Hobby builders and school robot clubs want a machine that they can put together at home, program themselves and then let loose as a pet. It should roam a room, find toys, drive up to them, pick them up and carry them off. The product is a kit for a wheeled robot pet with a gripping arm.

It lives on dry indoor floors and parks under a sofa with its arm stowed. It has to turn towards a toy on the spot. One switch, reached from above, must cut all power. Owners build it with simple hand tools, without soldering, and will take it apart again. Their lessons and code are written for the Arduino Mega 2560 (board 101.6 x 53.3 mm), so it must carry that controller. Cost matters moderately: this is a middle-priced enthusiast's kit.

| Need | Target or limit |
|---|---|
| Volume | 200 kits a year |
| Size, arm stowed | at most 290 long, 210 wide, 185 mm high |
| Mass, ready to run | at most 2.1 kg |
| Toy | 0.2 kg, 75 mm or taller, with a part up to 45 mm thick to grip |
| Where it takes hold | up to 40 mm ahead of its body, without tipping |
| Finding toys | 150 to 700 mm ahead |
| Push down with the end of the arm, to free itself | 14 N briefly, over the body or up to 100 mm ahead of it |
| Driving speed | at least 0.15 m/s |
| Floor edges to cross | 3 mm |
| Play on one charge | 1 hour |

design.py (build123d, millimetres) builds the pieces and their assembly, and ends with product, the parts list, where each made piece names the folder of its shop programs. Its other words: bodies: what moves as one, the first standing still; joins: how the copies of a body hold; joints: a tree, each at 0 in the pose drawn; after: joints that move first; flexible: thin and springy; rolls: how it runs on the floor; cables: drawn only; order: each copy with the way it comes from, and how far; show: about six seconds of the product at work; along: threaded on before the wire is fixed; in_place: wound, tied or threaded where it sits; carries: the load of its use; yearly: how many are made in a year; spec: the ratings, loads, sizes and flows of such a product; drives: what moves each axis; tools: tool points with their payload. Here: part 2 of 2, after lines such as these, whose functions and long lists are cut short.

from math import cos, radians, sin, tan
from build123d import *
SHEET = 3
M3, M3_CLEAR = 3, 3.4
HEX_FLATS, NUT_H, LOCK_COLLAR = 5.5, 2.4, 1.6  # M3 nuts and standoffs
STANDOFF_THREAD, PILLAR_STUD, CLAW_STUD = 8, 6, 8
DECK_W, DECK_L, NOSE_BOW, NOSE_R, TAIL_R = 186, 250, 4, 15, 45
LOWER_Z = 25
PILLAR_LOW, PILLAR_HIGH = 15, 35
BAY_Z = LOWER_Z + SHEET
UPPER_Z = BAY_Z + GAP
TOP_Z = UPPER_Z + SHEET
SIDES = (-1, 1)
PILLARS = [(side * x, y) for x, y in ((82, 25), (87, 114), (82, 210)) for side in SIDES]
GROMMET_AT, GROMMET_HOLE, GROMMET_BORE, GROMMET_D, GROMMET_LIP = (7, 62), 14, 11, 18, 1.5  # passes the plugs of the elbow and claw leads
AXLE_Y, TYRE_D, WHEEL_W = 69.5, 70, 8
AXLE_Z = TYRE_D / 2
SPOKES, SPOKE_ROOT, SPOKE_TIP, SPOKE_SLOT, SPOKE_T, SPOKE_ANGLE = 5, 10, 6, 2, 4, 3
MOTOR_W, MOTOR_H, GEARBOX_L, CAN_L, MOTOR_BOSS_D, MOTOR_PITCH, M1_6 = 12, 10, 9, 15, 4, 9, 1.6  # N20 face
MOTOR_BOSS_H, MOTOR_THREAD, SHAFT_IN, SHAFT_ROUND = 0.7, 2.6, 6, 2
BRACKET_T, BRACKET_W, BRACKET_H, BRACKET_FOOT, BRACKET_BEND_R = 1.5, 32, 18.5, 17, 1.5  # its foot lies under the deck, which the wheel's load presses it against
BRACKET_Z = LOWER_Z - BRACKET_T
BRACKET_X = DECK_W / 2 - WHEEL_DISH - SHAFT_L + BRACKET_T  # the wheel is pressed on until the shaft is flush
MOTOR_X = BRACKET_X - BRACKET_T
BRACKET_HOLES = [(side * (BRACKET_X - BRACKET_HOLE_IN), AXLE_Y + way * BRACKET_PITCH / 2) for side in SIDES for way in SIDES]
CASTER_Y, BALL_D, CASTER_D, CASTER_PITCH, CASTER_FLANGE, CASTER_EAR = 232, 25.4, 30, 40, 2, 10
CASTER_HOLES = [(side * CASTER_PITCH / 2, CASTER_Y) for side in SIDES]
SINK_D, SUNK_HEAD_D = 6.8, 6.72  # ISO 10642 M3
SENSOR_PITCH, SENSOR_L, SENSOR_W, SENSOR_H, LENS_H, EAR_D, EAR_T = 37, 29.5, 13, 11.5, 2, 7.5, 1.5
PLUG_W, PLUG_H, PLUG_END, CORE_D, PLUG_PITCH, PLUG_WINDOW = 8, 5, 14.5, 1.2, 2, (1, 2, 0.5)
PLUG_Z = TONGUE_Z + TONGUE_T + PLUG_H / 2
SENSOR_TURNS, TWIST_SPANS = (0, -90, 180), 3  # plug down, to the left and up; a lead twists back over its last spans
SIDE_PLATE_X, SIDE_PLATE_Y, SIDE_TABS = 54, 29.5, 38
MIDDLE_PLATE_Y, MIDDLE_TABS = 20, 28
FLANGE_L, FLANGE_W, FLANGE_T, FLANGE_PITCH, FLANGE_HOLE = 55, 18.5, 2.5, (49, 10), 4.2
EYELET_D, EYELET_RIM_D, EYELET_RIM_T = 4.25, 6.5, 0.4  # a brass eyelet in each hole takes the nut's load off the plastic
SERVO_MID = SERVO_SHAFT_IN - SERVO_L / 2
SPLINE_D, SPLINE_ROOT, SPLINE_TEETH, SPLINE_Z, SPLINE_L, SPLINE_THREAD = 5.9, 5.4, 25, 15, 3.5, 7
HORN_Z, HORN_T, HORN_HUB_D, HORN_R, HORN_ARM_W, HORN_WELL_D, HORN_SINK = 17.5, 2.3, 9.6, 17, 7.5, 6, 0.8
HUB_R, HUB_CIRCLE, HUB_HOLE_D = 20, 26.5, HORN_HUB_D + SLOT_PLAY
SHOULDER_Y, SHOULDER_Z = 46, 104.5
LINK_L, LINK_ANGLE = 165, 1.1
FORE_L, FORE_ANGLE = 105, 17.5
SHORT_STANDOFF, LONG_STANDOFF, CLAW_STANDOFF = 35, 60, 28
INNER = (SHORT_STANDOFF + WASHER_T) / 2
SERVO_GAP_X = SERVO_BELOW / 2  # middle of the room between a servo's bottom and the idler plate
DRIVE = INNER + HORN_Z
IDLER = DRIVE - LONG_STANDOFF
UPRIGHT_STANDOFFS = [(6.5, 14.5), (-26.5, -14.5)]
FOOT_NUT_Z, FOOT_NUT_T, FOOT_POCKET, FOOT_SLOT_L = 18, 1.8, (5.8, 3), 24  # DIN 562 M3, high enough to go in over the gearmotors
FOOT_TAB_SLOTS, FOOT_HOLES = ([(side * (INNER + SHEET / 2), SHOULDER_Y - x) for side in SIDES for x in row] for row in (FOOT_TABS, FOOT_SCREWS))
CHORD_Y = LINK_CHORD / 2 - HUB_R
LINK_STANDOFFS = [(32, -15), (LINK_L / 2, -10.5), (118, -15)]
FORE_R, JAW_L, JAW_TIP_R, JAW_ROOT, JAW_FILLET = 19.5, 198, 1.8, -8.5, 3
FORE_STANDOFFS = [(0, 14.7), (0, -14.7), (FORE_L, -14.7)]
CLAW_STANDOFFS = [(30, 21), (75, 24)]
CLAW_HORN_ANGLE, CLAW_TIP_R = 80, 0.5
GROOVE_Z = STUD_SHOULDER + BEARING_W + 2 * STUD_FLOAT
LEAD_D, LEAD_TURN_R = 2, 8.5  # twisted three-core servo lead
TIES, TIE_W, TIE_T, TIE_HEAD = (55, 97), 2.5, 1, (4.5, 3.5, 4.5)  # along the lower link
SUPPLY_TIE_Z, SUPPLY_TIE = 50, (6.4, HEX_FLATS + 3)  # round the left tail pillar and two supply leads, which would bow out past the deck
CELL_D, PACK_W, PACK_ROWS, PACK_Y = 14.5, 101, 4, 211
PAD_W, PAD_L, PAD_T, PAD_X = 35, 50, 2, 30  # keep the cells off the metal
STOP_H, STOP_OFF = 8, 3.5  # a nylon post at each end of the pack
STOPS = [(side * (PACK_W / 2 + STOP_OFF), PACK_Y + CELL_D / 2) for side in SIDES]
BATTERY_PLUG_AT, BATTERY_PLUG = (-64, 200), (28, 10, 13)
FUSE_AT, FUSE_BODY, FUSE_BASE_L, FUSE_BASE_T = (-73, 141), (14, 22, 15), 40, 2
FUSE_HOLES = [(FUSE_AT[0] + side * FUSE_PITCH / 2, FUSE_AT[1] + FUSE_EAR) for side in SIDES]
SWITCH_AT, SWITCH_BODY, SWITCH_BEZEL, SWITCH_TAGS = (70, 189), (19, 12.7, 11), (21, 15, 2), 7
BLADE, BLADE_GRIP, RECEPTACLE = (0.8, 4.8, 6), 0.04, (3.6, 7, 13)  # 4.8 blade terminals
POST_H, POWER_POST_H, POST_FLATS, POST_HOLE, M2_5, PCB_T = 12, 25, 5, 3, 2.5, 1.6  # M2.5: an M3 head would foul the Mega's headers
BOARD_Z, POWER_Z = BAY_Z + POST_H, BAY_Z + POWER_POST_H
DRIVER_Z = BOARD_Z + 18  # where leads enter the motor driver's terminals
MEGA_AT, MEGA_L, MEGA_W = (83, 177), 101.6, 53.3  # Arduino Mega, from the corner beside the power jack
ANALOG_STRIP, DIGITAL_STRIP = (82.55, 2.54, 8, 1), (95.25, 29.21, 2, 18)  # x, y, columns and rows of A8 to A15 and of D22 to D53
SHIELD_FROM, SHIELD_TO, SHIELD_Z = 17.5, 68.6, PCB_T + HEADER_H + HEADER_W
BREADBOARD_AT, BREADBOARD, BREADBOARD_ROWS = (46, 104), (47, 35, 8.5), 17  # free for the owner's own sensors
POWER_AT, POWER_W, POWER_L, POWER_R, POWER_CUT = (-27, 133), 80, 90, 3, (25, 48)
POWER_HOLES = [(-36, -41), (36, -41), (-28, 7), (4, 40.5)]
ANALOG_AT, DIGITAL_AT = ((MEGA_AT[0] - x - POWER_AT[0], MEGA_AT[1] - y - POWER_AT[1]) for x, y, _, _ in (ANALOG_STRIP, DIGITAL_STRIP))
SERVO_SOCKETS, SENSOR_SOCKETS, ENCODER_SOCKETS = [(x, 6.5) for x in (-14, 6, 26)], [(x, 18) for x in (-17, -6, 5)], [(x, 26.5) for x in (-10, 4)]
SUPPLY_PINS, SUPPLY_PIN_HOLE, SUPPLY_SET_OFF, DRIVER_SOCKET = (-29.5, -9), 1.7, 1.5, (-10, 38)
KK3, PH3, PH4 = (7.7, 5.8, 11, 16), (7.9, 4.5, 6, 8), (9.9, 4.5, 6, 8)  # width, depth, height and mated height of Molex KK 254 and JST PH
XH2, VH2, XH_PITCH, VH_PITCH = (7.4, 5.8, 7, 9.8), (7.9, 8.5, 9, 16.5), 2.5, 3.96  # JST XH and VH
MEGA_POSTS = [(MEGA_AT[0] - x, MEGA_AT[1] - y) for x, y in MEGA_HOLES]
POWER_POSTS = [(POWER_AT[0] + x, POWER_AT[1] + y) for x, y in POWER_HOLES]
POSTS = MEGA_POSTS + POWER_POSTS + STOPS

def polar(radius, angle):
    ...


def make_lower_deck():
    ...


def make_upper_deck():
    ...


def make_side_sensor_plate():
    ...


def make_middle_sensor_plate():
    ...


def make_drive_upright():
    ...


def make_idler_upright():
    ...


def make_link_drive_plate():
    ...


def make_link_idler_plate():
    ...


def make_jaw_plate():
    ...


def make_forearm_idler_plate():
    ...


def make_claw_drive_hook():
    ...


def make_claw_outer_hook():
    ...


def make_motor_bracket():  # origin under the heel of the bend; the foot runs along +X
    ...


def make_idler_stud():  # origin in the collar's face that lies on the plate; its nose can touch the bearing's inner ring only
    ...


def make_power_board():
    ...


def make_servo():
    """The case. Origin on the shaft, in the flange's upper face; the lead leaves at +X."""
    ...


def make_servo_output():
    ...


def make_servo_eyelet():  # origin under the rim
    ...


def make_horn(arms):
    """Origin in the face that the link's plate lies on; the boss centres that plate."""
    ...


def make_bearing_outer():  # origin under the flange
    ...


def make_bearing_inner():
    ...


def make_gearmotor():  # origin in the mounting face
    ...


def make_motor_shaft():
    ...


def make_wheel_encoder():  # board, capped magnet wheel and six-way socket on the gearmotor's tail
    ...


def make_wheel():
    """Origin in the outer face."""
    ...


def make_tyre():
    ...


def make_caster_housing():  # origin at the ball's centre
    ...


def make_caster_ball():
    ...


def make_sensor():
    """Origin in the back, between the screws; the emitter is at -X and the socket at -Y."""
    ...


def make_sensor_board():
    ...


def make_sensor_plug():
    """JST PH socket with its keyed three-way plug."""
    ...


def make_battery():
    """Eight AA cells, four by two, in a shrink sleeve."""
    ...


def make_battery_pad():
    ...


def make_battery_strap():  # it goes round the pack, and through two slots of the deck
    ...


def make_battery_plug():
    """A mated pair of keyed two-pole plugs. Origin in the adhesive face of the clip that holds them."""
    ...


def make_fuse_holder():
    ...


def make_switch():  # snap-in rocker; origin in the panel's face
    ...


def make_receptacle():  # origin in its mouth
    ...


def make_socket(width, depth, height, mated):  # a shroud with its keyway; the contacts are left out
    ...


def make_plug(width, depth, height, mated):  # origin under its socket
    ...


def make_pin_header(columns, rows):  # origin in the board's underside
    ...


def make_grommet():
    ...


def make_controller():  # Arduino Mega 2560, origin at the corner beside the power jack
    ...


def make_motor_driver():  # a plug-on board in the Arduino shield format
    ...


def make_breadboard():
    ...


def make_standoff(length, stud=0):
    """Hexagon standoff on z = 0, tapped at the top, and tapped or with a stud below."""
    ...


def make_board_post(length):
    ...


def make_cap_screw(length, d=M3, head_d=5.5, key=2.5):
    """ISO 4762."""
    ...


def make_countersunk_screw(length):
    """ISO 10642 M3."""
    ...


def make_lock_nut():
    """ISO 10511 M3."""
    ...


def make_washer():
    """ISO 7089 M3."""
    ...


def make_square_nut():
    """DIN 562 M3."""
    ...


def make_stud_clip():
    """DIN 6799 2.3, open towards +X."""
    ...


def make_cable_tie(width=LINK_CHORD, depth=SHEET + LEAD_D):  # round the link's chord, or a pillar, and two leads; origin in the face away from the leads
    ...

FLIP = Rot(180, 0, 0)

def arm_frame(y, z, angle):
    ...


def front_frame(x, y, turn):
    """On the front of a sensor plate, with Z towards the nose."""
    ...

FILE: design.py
def axle_frame(side, x):
    """On the wheel axle, with Z outward and Y up."""
    return Plane((side * x, AXLE_Y, AXLE_Z), x_dir=(0, side, 0), z_dir=(side, 0, 0)).location


def spots(frame, points, z):
    return [frame * Pos(x, y, z) for x, y in points]


def at(frame, x, y, z):
    return tuple((frame * Pos(x, y, z)).position)


ELBOW_Y, ELBOW_Z = SHOULDER_Y + polar(LINK_L, LINK_ANGLE)[0], SHOULDER_Z - polar(LINK_L, LINK_ANGLE)[1]
CLAW_Y, CLAW_Z = ELBOW_Y - polar(FORE_L, FORE_ANGLE)[0], ELBOW_Z + polar(FORE_L, FORE_ANGLE)[1]
WORLD = Location()
UPRIGHT, LINK = arm_frame(SHOULDER_Y, SHOULDER_Z, 0), arm_frame(ELBOW_Y, ELBOW_Z, LINK_ANGLE)
FOREARM, CLAW = arm_frame(ELBOW_Y, ELBOW_Z, FORE_ANGLE), arm_frame(CLAW_Y, CLAW_Z, 0)
SERVOS = [UPRIGHT * Pos(0, 0, INNER), FOREARM * Pos(0, 0, INNER) * Rot(0, 0, 180), FOREARM * Pos(FORE_L, 0, INNER)]
HORNS = [LINK * Pos(LINK_L, 0, DRIVE), LINK * Pos(0, 0, DRIVE), CLAW * Pos(0, 0, DRIVE) * Rot(0, 0, CLAW_HORN_ANGLE)]
PIVOTS = [LINK * Pos(x, 0, IDLER) * FLIP for x in (LINK_L, 0)]
STUDS = [frame * Pos(0, 0, -INNER - SHEET) * FLIP for frame in (UPRIGHT, FOREARM)]
SENSORS = [front_frame(x, y, turn) for (x, y), turn in zip(((-SIDE_PLATE_X, SIDE_PLATE_Y), (0, MIDDLE_PLATE_Y), (SIDE_PLATE_X, SIDE_PLATE_Y)), SENSOR_TURNS)]
MOTORS = [axle_frame(side, MOTOR_X) for side in SIDES]
WHEELS = [axle_frame(side, DECK_W / 2) * Rot(0, 0, 180 - SPOKE_ANGLE) for side in SIDES]
ENCODERS = [motor * Pos(0, 0, -GEARBOX_L - CAN_L) for motor in MOTORS]
MEGA = Pos(*MEGA_AT, BOARD_Z) * Rot(0, 0, 180)
POWER = Pos(*POWER_AT, POWER_Z)
SERVO_PORTS, SENSOR_PORTS, ENCODER_PORTS = (spots(POWER, row, PCB_T) for row in (SERVO_SOCKETS, SENSOR_SOCKETS, ENCODER_SOCKETS))
DRIVER_PORT = POWER * Pos(*DRIVER_SOCKET, PCB_T)
SUPPLY_PORT = POWER * Plane((*SUPPLY_PINS, PCB_T + VH2[1] / 2), x_dir=(0, -1, 0), z_dir=(-1, 0, 0)).offset(SUPPLY_SET_OFF).location
SWITCH_BLADES = [Pos(SWITCH_AT[0] + side * SWITCH_TAGS / 2, SWITCH_AT[1], TOP_Z - SWITCH_BODY[2]) for side in SIDES]
CASTER = Pos(0, CASTER_Y, BALL_D / 2)
TIED_PILLAR = Plane((PILLARS[4][0] + HEX_FLATS / 2, PILLARS[4][1], SUPPLY_TIE_Z), x_dir=(0, 0, 1), z_dir=(-1, 0, 0)).location
FLANGE_HOLES = [(SERVO_MID + side * FLANGE_PITCH[0] / 2, way * FLANGE_PITCH[1] / 2) for side in SIDES for way in SIDES]
FLANGE_SPOTS = [spot for servo in SERVOS for spot in spots(servo, FLANGE_HOLES, 0)]
HUB_SPOTS = [horn * Rot(0, 0, k * 360 / arms) * Pos(HUB_CIRCLE / 2, 0) for horn, arms in zip(HORNS, (4, 4, 2)) for k in range(arms)]
EAR_SPOTS = [sensor * Pos(side * SENSOR_PITCH / 2, 0) for sensor in SENSORS for side in SIDES]
SHORT_SPOTS = spots(UPRIGHT, UPRIGHT_STANDOFFS, 0) + spots(FOREARM, FORE_STANDOFFS, 0)
LONG_SPOTS = spots(LINK, LINK_STANDOFFS, 0)
CLAW_SPOTS = spots(CLAW, CLAW_STANDOFFS, DRIVE)
JAW_TIP = at(FOREARM, JAW_L - JAW_TIP_R, JAW_TIP_R - FORE_R, INNER + SHEET / 2)

if __name__ == "__main__":
    screw_6, screw_8, screw_10, screw_12, screw_25 = (make_cap_screw(length) for length in (6, 8, 10, 12, 25))
    motor_screw, post_screw, caster_screw = make_cap_screw(3, M1_6, 3, 1.5), make_cap_screw(8, M2_5, 4.5, 2), make_countersunk_screw(10)
    nut, square_nut, washer, eyelet, tie = make_lock_nut(), make_square_nut(), make_washer(), make_servo_eyelet(), make_cable_tie()
    pillar_foot, pillar = make_standoff(PILLAR_LOW), make_standoff(PILLAR_HIGH, PILLAR_STUD)
    post, power_post, stop = (make_board_post(length) for length in (POST_H, POWER_POST_H, STOP_H))
    pad, receptacle, clip = make_battery_pad(), make_receptacle(), make_stud_clip()
    (servo_socket, servo_plug), (sensor_socket, lead_plug), (encoder_socket, encoder_plug) = ((make_socket(*kind), make_plug(*kind)) for kind in (KK3, PH3, PH4))
    short_standoff, long_standoff, claw_standoff = make_standoff(SHORT_STANDOFF), make_standoff(LONG_STANDOFF), make_standoff(CLAW_STANDOFF, CLAW_STUD)
    side_plate, bracket, stud = make_side_sensor_plate(), make_motor_bracket(), make_idler_stud()
    sensor, sensor_board, sensor_plug = make_sensor(), make_sensor_board(), make_sensor_plug()
    gearmotor, shaft, encoder, wheel, tyre = make_gearmotor(), make_motor_shaft(), make_wheel_encoder(), make_wheel(), make_tyre()
    servo, output, cross_horn, outer_ring, inner_ring = make_servo(), make_servo_output(), make_horn(4), make_bearing_outer(), make_bearing_inner()
    assembly = Compound(children=[
        Pos(0, 0, LOWER_Z) * make_lower_deck(),  # Lower deck-1
        Pos(0, 0, UPPER_Z) * make_upper_deck(),  # Upper deck-1
        *[spot * pillar_foot for spot in spots(WORLD, PILLARS, BAY_Z)],  # Pillar foot
        *[spot * Rot(0, 0, 30) * pillar for spot in spots(WORLD, PILLARS, BAY_Z + PILLAR_LOW)],  # Pillar
        *[spot * FLIP * screw_8 for spot in spots(WORLD, PILLARS, LOWER_Z)],  # Lower deck screw
        *[spot * screw_8 for spot in spots(WORLD, PILLARS, TOP_Z)],  # Upper deck screw
        *[place * Pos(0, 0, -SHEET) * side_plate for place in SENSORS[::2]],  # Side sensor plate
        front_frame(0, MIDDLE_PLATE_Y + SHEET, 0) * make_middle_sensor_plate(),  # Middle sensor plate-1
        *[place * sensor for place in SENSORS],  # Distance sensor
        *[place * sensor_board for place in SENSORS],  # Sensor board
        *[place * sensor_plug for place in SENSORS],  # Sensor plug
        *[spot * Pos(0, 0, EAR_T) * screw_10 for spot in EAR_SPOTS],  # Sensor screw
        *[spot * Pos(0, 0, -SHEET) * FLIP * nut for spot in EAR_SPOTS],  # Sensor nut
        *[Pos(side * BRACKET_X, AXLE_Y, BRACKET_Z) * Rot(0, 0, 90 + side * 90) * bracket for side in SIDES],  # Motor bracket
        *[spot * screw_10 for spot in spots(WORLD, BRACKET_HOLES, BAY_Z)],  # Bracket screw
        *[spot * FLIP * nut for spot in spots(WORLD, BRACKET_HOLES, BRACKET_Z)],  # Bracket nut
        *[place * gearmotor for place in MOTORS],  # Gearmotor
        *[place * Pos(0, 0, MOTOR_X - DECK_W / 2) * shaft for place in WHEELS],  # Motor shaft
        *[place * encoder for place in ENCODERS],  # Wheel encoder
        *[place * Pos(way * MOTOR_PITCH / 2, 0, BRACKET_T) * motor_screw for place in MOTORS for way in SIDES],  # Motor screw
        *[place * wheel for place in WHEELS],  # Wheel
        *[place * tyre for place in WHEELS],  # Tyre
        CASTER * make_caster_housing(),  # Caster housing-1
        CASTER * make_caster_ball(),  # Caster ball-1
        *[spot * caster_screw for spot in spots(WORLD, CASTER_HOLES, BAY_Z - (SINK_D - SUNK_HEAD_D) / 2)],  # Caster screw
        *[spot * FLIP * nut for spot in spots(WORLD, CASTER_HOLES, LOWER_Z - CASTER_FLANGE)],  # Caster nut
        *[Pos(side * PAD_X, PACK_Y, BAY_Z) * pad for side in SIDES],  # Battery pad
        *[spot * stop for spot in spots(WORLD, STOPS, BAY_Z)],  # Battery stop
        Pos(0, PACK_Y, BAY_Z + PAD_T) * make_battery(),  # Battery-1
        Pos(0, PACK_Y, BAY_Z) * make_battery_strap(),  # Battery strap-1
        Pos(*BATTERY_PLUG_AT, UPPER_Z) * make_battery_plug(),  # Battery plug-1
        Pos(*FUSE_AT, BAY_Z) * make_fuse_holder(),  # Fuse holder-1
        *[spot * screw_10 for spot in spots(WORLD, FUSE_HOLES, BAY_Z + FUSE_BASE_T)],  # Fuse holder screw
        *[spot * FLIP * Rot(0, 0, 30) * nut for spot in spots(WORLD, FUSE_HOLES, LOWER_Z)],  # Fuse holder nut
        Pos(*SWITCH_AT, TOP_Z) * make_switch(),  # Master switch-1
        *[place * receptacle for place in SWITCH_BLADES],  # Switch receptacle
        Pos(*GROMMET_AT, UPPER_Z) * make_grommet(),  # Grommet-1
        *[spot * post for spot in spots(WORLD, MEGA_POSTS, BAY_Z)],  # Board post
        *[spot * power_post for spot in spots(WORLD, POWER_POSTS, BAY_Z)],  # Power board post
        *[spot * FLIP * post_screw for spot in spots(WORLD, POSTS, LOWER_Z)],  # Post screw
        *[spot * post_screw for spot in spots(WORLD, MEGA_POSTS, BOARD_Z + PCB_T) + spots(POWER, POWER_HOLES, PCB_T)],  # Board screw
        POWER * make_power_board(),  # Power board-1
        POWER * Pos(*ANALOG_AT) * make_pin_header(*ANALOG_STRIP[2:]),  # Analog header-1
        POWER * Pos(*DIGITAL_AT) * make_pin_header(*DIGITAL_STRIP[2:]),  # Digital header-1
        *[place * servo_socket for place in SERVO_PORTS],  # Servo socket
        *[place * servo_plug for place in SERVO_PORTS],  # Servo plug
        *[place * sensor_socket for place in SENSOR_PORTS],  # Sensor lead socket
        *[place * lead_plug for place in SENSOR_PORTS],  # Sensor lead plug
        *[place * encoder_socket for place in ENCODER_PORTS],  # Encoder socket
        *[place * encoder_plug for place in ENCODER_PORTS],  # Encoder plug
        SUPPLY_PORT * make_socket(*VH2),  # Supply socket-1
        SUPPLY_PORT * make_plug(*VH2),  # Supply plug-1
        DRIVER_PORT * make_socket(*XH2),  # Driver socket-1
        DRIVER_PORT * make_plug(*XH2),  # Driver plug-1
        MEGA * make_controller(),  # Controller-1
        MEGA * Pos(0, 0, SHIELD_Z) * make_motor_driver(),  # Motor driver-1
        Pos(*BREADBOARD_AT, BAY_Z) * make_breadboard(),  # Breadboard-1
        UPRIGHT * Pos(0, 0, INNER) * make_drive_upright(),  # Drive upright-1
        UPRIGHT * Pos(0, 0, -INNER - SHEET) * make_idler_upright(),  # Idler upright-1
        *[spot * FLIP * screw_25 for spot in spots(WORLD, FOOT_HOLES, LOWER_Z)],  # Upright screw
        *[spot * square_nut for spot in spots(WORLD, FOOT_HOLES, BAY_Z + FOOT_NUT_Z)],  # Upright nut
        LINK * Pos(0, 0, DRIVE) * make_link_drive_plate(),  # Link drive plate-1
        LINK * Pos(0, 0, IDLER - SHEET) * make_link_idler_plate(),  # Link idler plate-1
        FOREARM * Pos(0, 0, INNER) * make_jaw_plate(),  # Jaw plate-1
        FOREARM * Pos(0, 0, -INNER - SHEET) * make_forearm_idler_plate(),  # Forearm idler plate-1
        CLAW * Pos(0, 0, DRIVE) * make_claw_drive_hook(),  # Claw drive hook-1
        CLAW * Pos(0, 0, DRIVE - CLAW_STANDOFF - SHEET) * make_claw_outer_hook(),  # Claw outer hook-1
        *[place * servo for place in SERVOS[:2]],  # Servo
        *[place * Pos(0, 0, -HORN_Z) * output for place in HORNS[:2]],  # Servo output
        SERVOS[2] * make_servo(),  # Claw servo-1
        HORNS[2] * Pos(0, 0, -HORN_Z) * make_servo_output(),  # Claw servo output-1
        *[spot * Pos(0, 0, -FLANGE_T) * eyelet for spot in FLANGE_SPOTS],  # Servo eyelet
        *[spot * Pos(0, 0, SHEET) * screw_12 for spot in FLANGE_SPOTS],  # Servo screw
        *[spot * Pos(0, 0, -FLANGE_T - EYELET_RIM_T) * FLIP * Rot(0, 0, 30) * nut for spot in FLANGE_SPOTS],  # Servo nut
        *[place * cross_horn for place in HORNS[:2]],  # Cross horn
        HORNS[2] * make_horn(2),  # Straight horn-1
        *[place * Pos(0, 0, -HORN_SINK) * screw_6 for place in HORNS],  # Horn screw
        *[spot * Pos(0, 0, SHEET) * screw_10 for spot in HUB_SPOTS],  # Hub screw
        *[spot * Pos(0, 0, -HORN_T) * FLIP * nut for spot in HUB_SPOTS],  # Hub nut
        *[spot * Pos(0, 0, INNER - SHORT_STANDOFF) * short_standoff for spot in SHORT_SPOTS],  # Short standoff
        *[spot * Pos(0, 0, -INNER) * washer for spot in SHORT_SPOTS],  # Standoff washer
        *[spot * Pos(0, 0, INNER + SHEET) * screw_8 for spot in SHORT_SPOTS],  # Drive side screw
        *[spot * Pos(0, 0, -INNER - SHEET) * FLIP * screw_8 for spot in SHORT_SPOTS],  # Idler side screw
        *[spot * Pos(0, 0, IDLER) * long_standoff for spot in LONG_SPOTS],  # Long standoff
        *[spot * Pos(0, 0, DRIVE + SHEET) * screw_8 for spot in LONG_SPOTS],  # Link drive screw
        *[spot * Pos(0, 0, IDLER - SHEET) * FLIP * screw_8 for spot in LONG_SPOTS],  # Link idler screw
        *[LINK * Pos(x, CHORD_Y, IDLER - SHEET) * tie for x in TIES],  # Cable tie
        TIED_PILLAR * make_cable_tie(*SUPPLY_TIE),  # Supply tie-1
        *[spot * FLIP * claw_standoff for spot in CLAW_SPOTS],  # Claw standoff
        *[spot * Pos(0, 0, SHEET) * nut for spot in CLAW_SPOTS],  # Claw nut
        *[spot * Pos(0, 0, -CLAW_STANDOFF - SHEET) * FLIP * screw_8 for spot in CLAW_SPOTS],  # Claw screw
        *[place * outer_ring for place in PIVOTS],  # Bearing outer ring
        *[place * inner_ring for place in PIVOTS],  # Bearing inner ring
        *[place * stud for place in STUDS],  # Idler stud
        *[place * Pos(0, 0, GROOVE_Z) * Rot(0, 0, 90) * clip for place in STUDS],  # Stud clip
    ])


def copies(name, first, last=None):
    return [f"{name}-{k}" for k in range(first, (last or first) + 1)]


def put(names, way, travel):
    return {"put": names, "from": way, "travel": travel}


def group(name, steps, way, travel):
    return [{"group": name, "steps": steps}, put(["@" + name], way, travel)]


def plate(folder):
    return {"folder": folder, "material": "aluminium 5052-H32", "finish": "aluminium"}


def bought(name, finish, material, grams, *threads):
    return {"bought": name, "finish": finish, "material": material, "grams": grams, **({"threads": list(threads)} if threads else {})}


def thread(z0, z1, male=False, x=0, d=M3, pitch=0.5):
    return {"male": male, "d": d, "pitch": pitch, "from": [x, 0, z0], "to": [x, 0, z1]}


def standoff(length, grams, stud=0):
    ends = [thread(length, length - STANDOFF_THREAD), thread(0, -stud, True) if stud else thread(0, STANDOFF_THREAD)]
    name = f"hexagon standoff M3 x {length}, {'male' if stud else 'female'}-female"
    return bought(name, "zinc steel", "free-cutting steel 11SMnPb30", grams, *(ends if length > 2 * STANDOFF_THREAD else [thread(length, 0)]))


def standard(name, *uses):
    return {use: {"bought": name, "finish": "stainless steel 304"} for use in uses}


def lead(d, colour, *way, aside=(0, 0, 0)):
    """A cable through points of the frame, or through (body, point)."""
    stations = [p if isinstance(p[0], str) else ("frame", p) for p in way]
    return {"d": d, "finish": f"{colour} plastic", "through": [[body, tuple(Vector(point) + aside)] for body, point in stations]}


def three_core(d, colours, across, *way):
    return [lead(d, colour, *way, aside=Vector(across) * d * k) for k, colour in zip((-1, 0, 1), colours)]


def on(body, frame, *points):
    return [(body, at(frame, *point)) for point in points]


def plugged(port, kind, across=0, straight=4):
    """A lead's last two points, straight into its plug."""
    return [at(port, across, 0, kind[3] + rise) for rise in (straight, 0)]


def arm_lead(k, colour, a, *on_forearm):
    """Under the elbow, along the lower link's chord, round the shoulder's axis and down through the grommet. a: its place beside the other."""
    x, y = GROMMET_AT
    gap, chord = -SERVO_GAP_X + a, IDLER + LEAD_D / 2
    along = [(21, -14, gap), (32, -10, gap), (42, -13.5 + a, -20 + a / 2), *[(u + way * 3, CHORD_Y + a, chord) for u in TIES for way in SIDES],
             (110, -13.5 + a, -20.5 + a / 2), (119, -8, gap - 0.5)]
    turn = [(SHOULDER_Y + v, SHOULDER_Z + w) for v, w in (polar(LEAD_TURN_R, angle) for angle in range(90, 271, 45))]
    slack = [(SERVO_GAP_X - a, v, w) for v, w in ((80, 107), (67, 115), (56, 114.5), *turn)]
    down = [(u - a, v, w) for u, v, w in ((12, 56, 92), (x, y, TOP_Z), (7, 68, 73), (6, 88, 74 + a))]
    socket_x, socket_y, _ = at(SERVO_PORTS[k], 0, 0, 0)
    under_hatch = [(socket_x / 2, 108, 75 + a), (socket_x, socket_y - 15, 77), (socket_x, socket_y - 5, 78.5)]
    return lead(LEAD_D, colour, *on("upper link", FOREARM, *on_forearm, (-6, -18, gap)), *on("lower link", LINK, *along), *slack, *down, *under_hatch, *plugged(SERVO_PORTS[k], KK3))


def sensor_lead(k, *way):
    """From the plug, back through the plate's notch or window, to its socket on the power board.
    Wired pin for pin: white 1 (output, on the emitter's side), black 2 (ground), red 3 (5 V)."""
    turn = [(6.5, 10.5), (11, 7), (8, 1.5), (2.5, 0.7), (1.2, -2), (3.2, -4.4)] if k == 1 else [(4, 5.3), (6, -0.5), (4, -7)]
    start = [(0, -SENSOR_W / 2, PLUG_Z), (0, -PLUG_END, PLUG_Z), *[(0, -PLUG_END - out, z) for out, z in turn]]
    places = [SENSORS[k] * Pos(*point) for point in start]
    places += [Pos(*point) * Rot(0, -SENSOR_TURNS[k] * min(1, (len(way) - n) / TWIST_SPANS), 0) for n, point in enumerate(way, 1)]
    return [lead(CORE_D, colour, *[at(place, side * CORE_D, 0, 0) for place in places], *plugged(SENSOR_PORTS[k], PH3, side * PLUG_PITCH))
            for side, colour in zip((-1, 0, 1), ("white", "black", "red"))]


SERVO = "standard digital servo 6 V, 40 kg cm, steel gears 373:1, ball bearings, potentiometer, 25T spline"
CLAW_SERVO = "standard digital servo 6 V, 23 kg cm, metal gears 275:1, ball bearings, potentiometer, 25T spline"
GEARMOTOR = "N20 gear motor 298:1, 6 V, 50 rpm, metal gears, with Hall encoder, 7 pulses a motor turn"
SENSOR = "infrared distance sensor Sharp GP2Y0A21, 5 V 30 mA, with JST PH plug"
BEARING = "flanged ball bearing F693ZZ 3 x 8 x 4"
PUSH = 14  # newtons
BALL_CASTER = "ball caster 25.4 mm"
ABOVE, BELOW, LEFT, RIGHT, AHEAD, BEHIND = [0, 0, 1], [0, 0, -1], [-1, 0, 0], [1, 0, 0], [0, -1, 0], [0, 1, 0]
OUTWARD = {1: LEFT, 2: RIGHT}
SERVO_PARTS = {1: ["Servo-1", "Servo output-1"], 2: ["Servo-2", "Servo output-2"], 3: ["Claw servo-1", "Claw servo output-1"]}
SOCKETS = [*copies("Servo socket", 1, 3), *copies("Sensor lead socket", 1, 3), *copies("Encoder socket", 1, 2), "Supply socket-1", "Driver socket-1"]
HEADERS = ["Analog header-1", "Digital header-1"]


def drive_steps(k):
    """A gearmotor on its bracket, slid into the lower deck's notch."""
    return group(f"drive {k}", [
        {"put": copies("Motor bracket", k)},
        put([f"Gearmotor-{k}", f"Motor shaft-{k}", f"Wheel encoder-{k}"], OUTWARD[3 - k], 30),
        put(copies("Motor screw", 2 * k - 1, 2 * k), OUTWARD[k], 10),
    ], OUTWARD[k], 50)


def wheel_steps(k):
    return group(f"wheel {k}", [{"put": copies("Wheel", k)}, put(copies("Tyre", k), OUTWARD[k], 12)], OUTWARD[k], 20)


def sensor_steps(k, carrier):
    """A sensor on its plate, stood in the lower deck."""
    return group(f"sensor {k}", [
        {"put": [carrier]},
        put([f"Distance sensor-{k}", f"Sensor board-{k}", f"Sensor plug-{k}"], AHEAD, 10),
        put(copies("Sensor screw", 2 * k - 1, 2 * k), AHEAD, 25),
        put(copies("Sensor nut", 2 * k - 1, 2 * k), BEHIND, 10),
    ], ABOVE, 70)


def servo_steps(k):
    """A servo, with its eyelets in, goes through its window from the inside."""
    return [
        *group(f"servo {k}", [{"put": SERVO_PARTS[k]}, put(copies("Servo eyelet", 4 * k - 3, 4 * k), RIGHT, 30)], RIGHT, 25),
        put(copies("Servo screw", 4 * k - 3, 4 * k), LEFT, 25),
        put(copies("Servo nut", 4 * k - 3, 4 * k), RIGHT, 30),
    ]


def idler_steps(k, carrier, first, last):
    """An idler plate takes its stud, its screws and, on their shanks, the washers; then it goes on the standoffs."""
    return group(f"idler {k}", [
        {"put": [carrier]},
        put([f"Idler stud-{k}", *copies("Idler side screw", first, last)], RIGHT, 15),
        put(copies("Standoff washer", first, last), LEFT, 10),
    ], RIGHT, 15)


def connector(name, socket, plug, grams):
    return {piece: bought(name, "white plastic", "PA6", grams) for piece in (socket, plug)}


def post_of(length, finish, grams):
    return bought(f"nylon hexagon standoff M2.5 x {length}, female-female", finish, "PA6", grams, thread(length, 0, d=M2_5, pitch=0.45))


product = {
    "name": "Seek'n'Sneak wheeled robot pet with arm and claw",
    "yearly": 200,
    "pieces": {
        "Lower deck": plate("lower_deck"),
        "Upper deck": plate("upper_deck"),
        "Side sensor plate": plate("side_sensor_plate"),
        "Middle sensor plate": plate("middle_sensor_plate"),
        "Drive upright": plate("drive_upright"),
        "Idler upright": plate("idler_upright"),
        "Link drive plate": plate("link_drive_plate"),
        "Link idler plate": plate("link_idler_plate"),
        "Jaw plate": plate("jaw_plate"),
        "Forearm idler plate": plate("forearm_idler_plate"),
        "Claw drive hook": plate("claw_drive_hook"),
        "Claw outer hook": plate("claw_outer_hook"),
        "Motor bracket": {"folder": "motor_bracket", "material": "stainless steel 304", "finish": "stainless steel 304"},
        "Idler stud": {"folder": "idler_stud", "material": "stainless steel 303", "finish": "stainless steel 303"},
        "Power board": {"folder": "power_board", "material": "FR4", "finish": "black plastic"},
        "Servo": bought(SERVO, "black plastic", "PA6-GF30", 56),
        "Servo output": bought(SERVO, "steel", "steel C45", 4, thread(SPLINE_Z, SPLINE_Z - SPLINE_THREAD)),
        "Claw servo": bought(CLAW_SERVO, "black plastic", "PA6-GF30", 56),
        "Claw servo output": bought(CLAW_SERVO, "brass", "brass C360", 4, thread(SPLINE_Z, SPLINE_Z - SPLINE_THREAD)),
        "Servo eyelet": bought(f"flanged brass eyelet M3 x {FLANGE_T}", "nickel", "brass C260", 0.2),
        "Cross horn": bought("aluminium servo horn 25T, four arms, black anodised", "black anodised aluminium", "aluminium 6061-T6", 3.5),
        "Straight horn": bought("servo horn 25T, two arms", "black plastic", "PA6-GF30", 1.3),
        "Bearing outer ring": bought(BEARING, "steel", "bearing steel 100Cr6", 0.7),
        "Bearing inner ring": bought(BEARING, "steel", "bearing steel 100Cr6", 0.3),
        "Gearmotor": bought(GEARMOTOR, "brass", "brass C260", 9.5, *[thread(0, -MOTOR_THREAD, x=side * MOTOR_PITCH / 2, d=M1_6, pitch=0.35) for side in SIDES]),
        "Motor shaft": bought(GEARMOTOR, "steel", "steel C45", 0.8),
        "Wheel encoder": bought(GEARMOTOR, "grey plastic", "FR4", 2),
        "Wheel": bought("robot wheel 70 x 8 for a 3 mm D-shaft", "black plastic", "ABS", 9),
        "Tyre": bought("silicone tyre 70 x 8", "black rubber", "silicone", 6),
        "Caster housing": bought(BALL_CASTER, "black plastic", "ABS", 8),
        "Caster ball": bought(BALL_CASTER, "steel", "bearing steel 100Cr6", 67),
        "Distance sensor": bought(SENSOR, "black plastic", "ABS", 3),
        "Sensor board": bought(SENSOR, "#c8a060 plastic", "phenolic laminate", 0.3),
        "Sensor plug": bought(SENSOR, "white plastic", "PA6", 0.4),
        "Battery": bought("NiMH battery pack, 8 AA cells, 9.6 V 2 Ah, with a resettable fuse strap between the cells", "#a9aeb2 plastic", "PVC", 220),
        "Battery pad": bought(f"self-adhesive rubber pad {PAD_W} x {PAD_L} x {PAD_T}", "black rubber", "rubber EPDM", 2),
        "Battery stop": post_of(STOP_H, "black plastic", 0.15),
        "Battery strap": {**bought("hook-and-loop strap 20 x 200", "black fabric", "fabric", 2), "flexible": True},
        "Battery plug": bought("Tamiya battery plug and socket 15 A, in a self-adhesive clip", "#c9c3ae plastic", "PA6", 5),
        "Fuse holder": bought("fuse holder with mini blade fuse 10 A", "black plastic", "PA6", 8),
        "Master switch": bought("snap-in rocker switch 21 x 15, 12 V 10 A", "black plastic", "PA6", 4),
        "Switch receptacle": bought("insulated blade terminal receptacle 4.8 x 0.8, 10 A", "red plastic", "brass C260", 0.6),
        "Grommet": bought(f"cable grommet for a {GROMMET_HOLE} mm hole", "black rubber", "rubber EPDM", 0.7),
        "Controller": bought("Arduino Mega 2560 controller board, 7 to 12 V in, 5 V logic", "#16708c plastic", "FR4", 37),
        "Motor driver": bought("plug-on dual motor driver board, 5 to 28 V, 2 x 3 A", "#1c4f9c plastic", "FR4", 22),
        "Breadboard": bought("mini breadboard, 170 points, self-adhesive", "white plastic", "ABS", 13),
        "Board post": post_of(POST_H, "white plastic", 0.25),
        "Power board post": post_of(POWER_POST_H, "black plastic", 0.5),
        "Analog header": bought("pin header connector 1 x 8, 2.54 mm", "black plastic", "PBT-GF30", 0.5),
        "Digital header": bought("pin header connector 2 x 18, 2.54 mm", "black plastic", "PBT-GF30", 2.3),
        **connector("Molex KK 254 connector, 3-way, 4 A, polarised, with friction lock", "Servo socket", "Servo plug", 0.5),
        **connector("JST PH connector, 3-way, 2 A, keyed", "Sensor lead socket", "Sensor lead plug", 0.15),
        **connector("JST PH connector, 4-way, 2 A, keyed", "Encoder socket", "Encoder plug", 0.2),
        **connector("JST VH connector, 2-way, side entry, 10 A, keyed, with latch", "Supply socket", "Supply plug", 0.8),
        **connector("JST XH connector, 2-way, 3 A, keyed", "Driver socket", "Driver plug", 0.25),
        "Pillar foot": standoff(PILLAR_LOW, 2.4),
        "Pillar": standoff(PILLAR_HIGH, 7, PILLAR_STUD),
        "Short standoff": standoff(SHORT_STANDOFF, 6.4),
        "Long standoff": standoff(LONG_STANDOFF, 11.5),
        "Claw standoff": standoff(CLAW_STANDOFF, 5.7, CLAW_STUD),
        "Upright nut": bought("square nut DIN 562 M3", "stainless steel 304", "stainless steel 304", 0.35, thread(0, FOOT_NUT_T)),
        "Cable tie": bought("cable tie 2.5 x 100", "black plastic", "PA6", 0.15),
        "Supply tie": bought("cable tie 2.5 x 100", "black plastic", "PA6", 0.15),
        # Screws that end in a metal standoff, a square nut, a gearmotor or a servo's shaft, and the pillars' studs, are set with medium thread lock.
        **standard("ISO4762 M1.6x3", "Motor screw"),
        **standard("ISO4762 M2.5x8", "Post screw", "Board screw"),
        **standard("ISO4762 M3x6", "Horn screw"),
        **standard("ISO4762 M3x8", "Lower deck screw", "Upper deck screw", "Drive side screw", "Idler side screw", "Link drive screw", "Link idler screw", "Claw screw"),
        **standard("ISO4762 M3x10", "Sensor screw", "Bracket screw", "Fuse holder screw", "Hub screw"),
        **standard("ISO4762 M3x12", "Servo screw"),
        **standard("ISO4762 M3x25", "Upright screw"),

        **standard("ISO10642 M3x10", "Caster screw"),
        **standard("ISO10511 M3", "Sensor nut", "Bracket nut", "Caster nut", "Fuse holder nut", "Servo nut", "Hub nut", "Claw nut"),
        **standard("ISO7089 M3", "Standoff washer"),
        **standard("DIN6799 2.3", "Stud clip"),
    },
    "bodies": {
        "frame": ["Lower deck-1"],
        "left wheel": ["Wheel-1", "Tyre-1", "Motor shaft-1"],
        "right wheel": ["Wheel-2", "Tyre-2", "Motor shaft-2"],
        "caster ball": ["Caster ball-1"],
        "lower link": ["Link drive plate-1", "Link idler plate-1", *copies("Cross horn", 1, 2), *copies("Servo output", 1, 2), *copies("Horn screw", 1, 2),
                       *copies("Hub screw", 1, 8), *copies("Hub nut", 1, 8), *copies("Long standoff", 1, 3), *copies("Link drive screw", 1, 3),
                       *copies("Link idler screw", 1, 3), *copies("Bearing outer ring", 1, 2), *copies("Cable tie", 1, 2)],
        "upper link": ["Jaw plate-1", "Forearm idler plate-1", "Servo-2", "Claw servo-1", *copies("Servo screw", 5, 12), *copies("Servo nut", 5, 12),
                       *copies("Short standoff", 3, 5), *copies("Standoff washer", 3, 5), *copies("Drive side screw", 3, 5), *copies("Idler side screw", 3, 5),
                       *copies("Servo eyelet", 5, 12), "Bearing inner ring-2", "Idler stud-2", "Stud clip-2"],
        "claw": ["Claw drive hook-1", "Claw outer hook-1", "Straight horn-1", "Claw servo output-1", "Horn screw-3", *copies("Hub screw", 9, 10),
                 *copies("Hub nut", 9, 10), *copies("Claw standoff", 1, 2), *copies("Claw nut", 1, 2), *copies("Claw screw", 1, 2)],
    },
    "joins": [
        *[[f"Wheel-{k}", f"Motor shaft-{k}", "press"] for k in (1, 2)],
        *[[f"Tyre-{k}", f"Wheel-{k}", "press"] for k in (1, 2)],  # stretched over the rim
        *[[f"Bearing outer ring-{k}", "Link idler plate-1", "press"] for k in (1, 2)],
        ["Idler stud-1", "Idler upright-1", "press"],
        ["Idler stud-2", "Forearm idler plate-1", "press"],
        *[[eyelet, case, "press"] for k, (case, _) in SERVO_PARTS.items() for eyelet in copies("Servo eyelet", 4 * k - 3, 4 * k)],
        *[[name, "Controller-1", "press"] for name in ("Motor driver-1", *HEADERS)],  # plugged into the spring contacts of its strips
        *[[name, "Power board-1", "solder"] for name in SOCKETS + HEADERS],
        *[[name, "Master switch-1", "press"] for name in copies("Switch receptacle", 1, 2)],
        ["Breadboard-1", "Lower deck-1", "glue"],
        ["Battery plug-1", "Upper deck-1", "glue"],
        ["Master switch-1", "Upper deck-1", "snap"],
        ["Battery strap-1", "Battery-1", "tie"],  # closed by hook and loop
        *[[name, "Lower deck-1", "glue"] for name in copies("Battery pad", 1, 2)],
        *[[f"Cable tie-{k}", "Link idler plate-1", "tie"] for k in (1, 2)],
        ["Supply tie-1", "Pillar-5", "tie"],
    ],
    "joints": [
        {"name": "left wheel", "type": "hinge", "on": "frame", "moves": "left wheel", "at": at(WHEELS[0], 0, 0, 0), "axis": RIGHT},
        {"name": "right wheel", "type": "hinge", "on": "frame", "moves": "right wheel", "at": at(WHEELS[1], 0, 0, 0), "axis": RIGHT},
        {"name": "caster", "type": "hinge", "on": "frame", "moves": "caster ball", "at": at(CASTER, 0, 0, 0), "axis": RIGHT},
        {"name": "shoulder", "type": "hinge", "on": "frame", "moves": "lower link", "at": at(UPRIGHT, 0, 0, 0), "axis": RIGHT, "range": [0, 180], "after": {"elbow": 150}},
        {"name": "elbow", "type": "hinge", "on": "lower link", "moves": "upper link", "at": at(FOREARM, 0, 0, 0), "axis": LEFT, "range": [0, 180], "after": {"shoulder": 45}},
        {"name": "claw", "type": "hinge", "on": "upper link", "moves": "claw", "at": at(CLAW, 0, 0, 0), "axis": LEFT, "range": [-6, 120]},  # just short of where its standoffs meet the jaw plate
    ],
    "drives": [
        *[{"joint": joint, "by": [f"Gearmotor-{k}", f"Motor shaft-{k}"], "rated": 0.07, "peak": 0.22, "speed": 300} for k, joint in enumerate(("left wheel", "right wheel"), 1)],
        *[{"joint": joint, "by": SERVO_PARTS[k], "rated": 1.5, "peak": 3.9, "speed": 330} for k, joint in enumerate(("shoulder", "elbow"), 1)],
        {"joint": "claw", "by": SERVO_PARTS[3], "rated": 0.9, "peak": 2.3, "speed": 350},
    ],
    "tools": [{"on": "Jaw plate-1", "at": JAW_TIP, "payload_kg": 0.2}],
    "carries": [{"on": ["Jaw plate-1"], "newtons": PUSH}],
    "rolls": {"along": AHEAD, "wheels": [["left wheel", "Tyre-1"], ["right wheel", "Tyre-2"], ["caster", "Caster ball-1"]]},
    # 9.6 V, 10 A: battery > plug > fuse > master switch, which is also the stop > power board > motor driver > controller (AWG 16 to the JST VH plug, AWG 22 from the JST XH).
    # 6 V, 3 x 3 A, 4 A peak: one converter of the power board for each servo (3.5, 3.5 and 2.3 A stalled), by its three-core lead. The controller reads each servo's
    #   current, and so stops the claw on a toy and backs a blocked joint off; if it doesn't, that servo's resettable fuse (1.5, 1.5 and 1.1 A) trips.
    # Wheel motors, 0.4 A stalled: the driver's two 3 A bridges, pulsed down to 6 V, by the green leads.
    # 5 V, 0.15 A: the power board's regulator > three sensors and two encoders. All signals reach the controller by the board's two pin headers.
    # The green leads have two cores and the encoders' yellow leads four; the servo leads are lengthened to their keyed plugs
    "cables": [
        lead(2.4, "red", (50.5, 204, 39), (59, 204, 43), (60, 204, 58), (45, 202, 68), (0, 200, 68), (-50, 200, 68)),
        lead(2.4, "black", (50.5, 218, 40), (60, 217, 45), (63, 210, 61), (46, 203, 73), (0, 200, 73), (-50, 200, 73)),
        lead(2.6, "red", (-78, 200, 68), (-84.5, 201.5, 65.5), (-87, 204.7, 60), (-86.3, 208.6, 53), (-86.3, 208.6, 47), (-86.3, 205.8, 39.5), (-84.5, 198, 35.5), (-81, 182, 35),
             (-76, 162, 35), (-75, 152, 35)),
        lead(2.6, "black", (-78, 200, 73), (-86, 201.5, 70.5), (-88.3, 206.8, 64), (-86.3, 211.4, 53), (-86.3, 211.4, 47), (-87.4, 209.3, 39), (-86, 201.5, 33.5), (-77, 182, 32), (-71, 162, 37.5), (-63, 152, 38), (-62.5, 140, 43), (-69, 132, 47.5),
             (-79, 128, 49), (-83, 126.5, 54.5), *plugged(SUPPLY_PORT, VH2, -VH_PITCH / 2)),
        lead(2.4, "red", (-73, 146, 43), (-70, 149, 48), (-56, 160, 49), (-40, 174, 49), (-22, 182, 49), (20, 183, 49), (52, 185, 48), (63, 188, 49.5), at(SWITCH_BLADES[0], 0, 0, -RECEPTACLE[2])),
        lead(2.4, "red", at(SWITCH_BLADES[1], 0, 0, -RECEPTACLE[2]), (71, 189.5, 48.5), (61, 190, 45.5), (46, 189, 48), (18, 187, 49), (-22, 185.5, 49), (-36, 176, 46), (-47, 155, 46), (-48, 135, 46),
             (-62, 124, 47), (-78, 122, 48.5), (-83, 122, 54.5), *plugged(SUPPLY_PORT, VH2, VH_PITCH / 2)),
        lead(1.8, "red", *plugged(DRIVER_PORT, XH2, -XH_PITCH / 2)[::-1], (-31, 168, 74), (-8, 162, 68), (6, 158, 60), (15, 157.5, DRIVER_Z)),
        lead(1.8, "black", *plugged(DRIVER_PORT, XH2, XH_PITCH / 2)[::-1], (-29, 171, 72), (-8, 167, 66), (6, 163, 59.5), (15, 162.5, DRIVER_Z)),
        lead(2.2, "#6b7f3a", (-55, 67, 48), (-56, 69, 56), (-54, 80, 63), (-38, 96, 63), (-12, 103, 63), (5, 114, 66), (7, 128, 62), (9, 136, 58.5), (15, 137.5, DRIVER_Z)),
        lead(2.2, "#6b7f3a", (55, 67, 48), (55, 70, 58), (47, 92, 64), (22, 114, 68), (9, 130, 68), (6, 142, 63), (9, 147, 58.5), (15, 147.5, DRIVER_Z)),
        lead(1.8, "#e0b010", (-54, 72, 48), (-52, 75, 56), (-48, 88, 66), (-42, 108, 71), (-41, 118, 77), (-44, 121, 85), (-49, 126, 86.5), (-53, 130, 79), (-54, 141, 73), (-51, 155, 72),
             (-42, 159.5, 71), *plugged(ENCODER_PORTS[0], PH4)),
        lead(1.8, "#e0b010", (54, 72, 48), (53, 76, 56), (42, 92, 60), (20, 118, 72), (8, 144, 73), (-8, 155, 73), (-19, 159, 71.5), *plugged(ENCODER_PORTS[1], PH4)),
        *sensor_lead(0, (-48, 42, 35), (-37, 41, 37), (-29, 37, 42), (-25.5, 35, 52), (-26, 37, 63), (-30, 48, 69), (-42, 72, 72), (-50, 104, 69), (-50, 132, 67), (-47, 145, 70)),
        *sensor_lead(1, (-21.3, 25, 53), (-22.5, 29, 53), (-22.3, 44, 53), (-26, 62, 58), (-30, 92, 68), (-31, 125, 67), (-32, 144, 70)),
        *sensor_lead(2, (50, 50, 71), (38, 78, 70), (18, 98, 69), (-6, 117, 68), (-11, 134, 68), (-16, 146, 70.5)),
        *three_core(1.3, ("#f06a28", "#d02818", "#5a2c1c"), RIGHT, (7, 34.5, 104.5), (7.5, 28.5, 104), (8, 25, 99), (8, 26.5, 92), (6.5, 32, 85.5), (4, 35.5, 79.5),
                    (2, 43, 72), (-3, 68, 71), (-9, 92, 72), (-25, 112, 74), (-35, 127, 77), (-40, 135, 78.5), *plugged(SERVO_PORTS[0], KK3)),
        arm_lead(1, "#e0a020", -1.1, (-11.5, 0, -7), (-17.5, 0.5, -4), (-24.5, -2.5, -6), (-25, -8.5, -12.5), (-15, -14, -15.5)),
        arm_lead(2, "#e04820", 1.1, (FORE_L + 11.5, 0, -7), (125, 2, -7), (132, -2.5, -8), (131, -10, -11), (122, -12, -14), (108, -7, -14.5), (60, 0, -14.5), (20, 6, -14.5), (0, 7, -14.5),
                 (-12, 4, -14), (-15.5, -7, -13.4)),
    ],
    "order": [
        {"put": ["Lower deck-1"]},
        *drive_steps(1),
        *drive_steps(2),
        put(["Caster housing-1", "Caster ball-1"], BELOW, 15),
        put(["Fuse holder-1", "Breadboard-1", *copies("Board post", 1, 4), *copies("Power board post", 1, 4), *copies("Battery stop", 1, 2), *copies("Pillar foot", 1, 6)], ABOVE, 30),
        put([*copies("Bracket screw", 1, 4), *copies("Caster screw", 1, 2), *copies("Fuse holder screw", 1, 2)], ABOVE, 35),
        put([*copies("Bracket nut", 1, 4), *copies("Caster nut", 1, 2), *copies("Fuse holder nut", 1, 2)], BELOW, 30),
        put([*copies("Post screw", 1, len(POSTS)), *copies("Lower deck screw", 1, 6)], BELOW, 35),
        put(copies("Battery pad", 1, 2), ABOVE, 30),
        put(["Controller-1", "Battery-1"], ABOVE, 30),
        put(copies("Board screw", 1, 4), ABOVE, 25),
        put(["Motor driver-1"], ABOVE, 20),
        *group("power board", [{"put": ["Power board-1"]}, put(SOCKETS, ABOVE, 15), put(HEADERS, BELOW, 15)], ABOVE, 30),
        put(copies("Board screw", 5, 8), ABOVE, 25),
        {"put": ["Battery strap-1"], "in_place": "tied"},
        *sensor_steps(1, "Side sensor plate-1"),
        *sensor_steps(2, "Middle sensor plate-1"),
        *sensor_steps(3, "Side sensor plate-2"),
        put([*copies("Sensor lead plug", 1, 3), *copies("Encoder plug", 1, 2), "Driver plug-1"], ABOVE, 25),
        put(["Supply plug-1"], LEFT, 35),
        put(copies("Pillar", 1, 6), ABOVE, 50),
        *group("top", [{"put": ["Upper deck-1"]}, put(["Grommet-1"], ABOVE, 25)], ABOVE, 20),
        put(copies("Upper deck screw", 1, 6), ABOVE, 20),
        put(["Master switch-1"], ABOVE, 25),
        *[{"put": [name], "path": [[0, 0, -8], [40, 0, 0]]} for name in copies("Switch receptacle", 1, 2)],
        {"put": ["Battery plug-1"], "path": [[0, 0, -3], [0, 70, 0]]},
        {"put": ["Supply tie-1"], "in_place": "tied"},
        *group("arm", [
            {"put": ["Drive upright-1"]},
            *servo_steps(1),
            put(copies("Short standoff", 1, 2), RIGHT, 40),
            put(copies("Drive side screw", 1, 2), LEFT, 25),
            *idler_steps(1, "Idler upright-1", 1, 2),
            *group("lower link", [
                {"put": ["Link drive plate-1"]},
                put([*copies("Cross horn", 1, 2), *copies("Long standoff", 1, 3)], RIGHT, 15),
                put([*copies("Hub screw", 1, 8), *copies("Link drive screw", 1, 3)], LEFT, 15),
                put(copies("Hub nut", 1, 8), RIGHT, 15),
            ], LEFT, 70),
            *group("upper link", [
                {"put": ["Jaw plate-1"]},
                *servo_steps(2),
                *servo_steps(3),
                put(copies("Short standoff", 3, 5), RIGHT, 40),
                put(copies("Drive side screw", 3, 5), LEFT, 25),
                *idler_steps(2, "Forearm idler plate-1", 3, 5),
            ], RIGHT, 70),
            *group("claw", [
                {"put": ["Claw drive hook-1"]},
                put(["Straight horn-1", *copies("Claw standoff", 1, 2)], RIGHT, 15),
                put([*copies("Hub screw", 9, 10), *copies("Claw nut", 1, 2)], LEFT, 15),
                put(copies("Hub nut", 9, 10), RIGHT, 15),
            ], LEFT, 40),
            put(copies("Horn screw", 1, 3), LEFT, 15),
            put(["Claw outer hook-1"], ABOVE, 60),
            put(copies("Claw screw", 1, 2), RIGHT, 40),
            *group("idler side", [
                {"put": ["Link idler plate-1"]},
                put([*copies("Bearing outer ring", 1, 2), *copies("Bearing inner ring", 1, 2)], LEFT, 10),
            ], RIGHT, 20),
            put(copies("Link idler screw", 1, 3), RIGHT, 15),
            put(["Stud clip-1"], ABOVE, 30),
            put(["Stud clip-2"], [0, *polar(1, 90 - FORE_ANGLE)], 30),
            {"put": copies("Cable tie", 1, 2), "in_place": "tied"},
        ], ABOVE, 65),
        put(copies("Upright nut", 1, 2), LEFT, 85),
        put(copies("Upright nut", 3, 4), RIGHT, 85),
        put(copies("Upright screw", 1, 4), BELOW, 35),
        {"put": ["Servo plug-1"], "path": [[0, 0, 10], [-8, 0, 0], [0, 0, 30]]},
        *[{"put": [f"Servo plug-{k}"], "path": [[0, 0, 10], [45 - at(SERVO_PORTS[k - 1], 0, 0, 0)[0], 0, 0], [0, 0, 30]]} for k in (2, 3)],
        *wheel_steps(1),
        *wheel_steps(2),
    ],
    "show": [
        {"move": {"roll": 120}, "seconds": 1.1},
        {"move": {"shoulder": 55, "elbow": 65, "claw": 35}, "seconds": 0.6},
        {"move": {"shoulder": 130, "elbow": 22, "claw": 85}, "seconds": 0.9},
        {"move": {"claw": 35}, "seconds": 0.5},
        {"move": {"shoulder": 45, "elbow": 45}, "seconds": 1},
        {"move": {"shoulder": 80, "elbow": 135, "claw": 75}, "seconds": 0.5},
        {"move": {"shoulder": 45, "elbow": 70, "claw": 20, "roll": 60}, "seconds": 0.7},
        {"move": {"shoulder": 0, "elbow": 0, "claw": 0, "roll": 0}, "seconds": 0.7},
    ],
    "spec": {"size": [DECK_W, None, 164], "grams": 1850, "volts": 9.6, "watts": 12, "run_hours": 1,
             "loads": [{"on": "Jaw plate-1", "newtons": PUSH, "way": BELOW, "at": JAW_TIP}]},
}
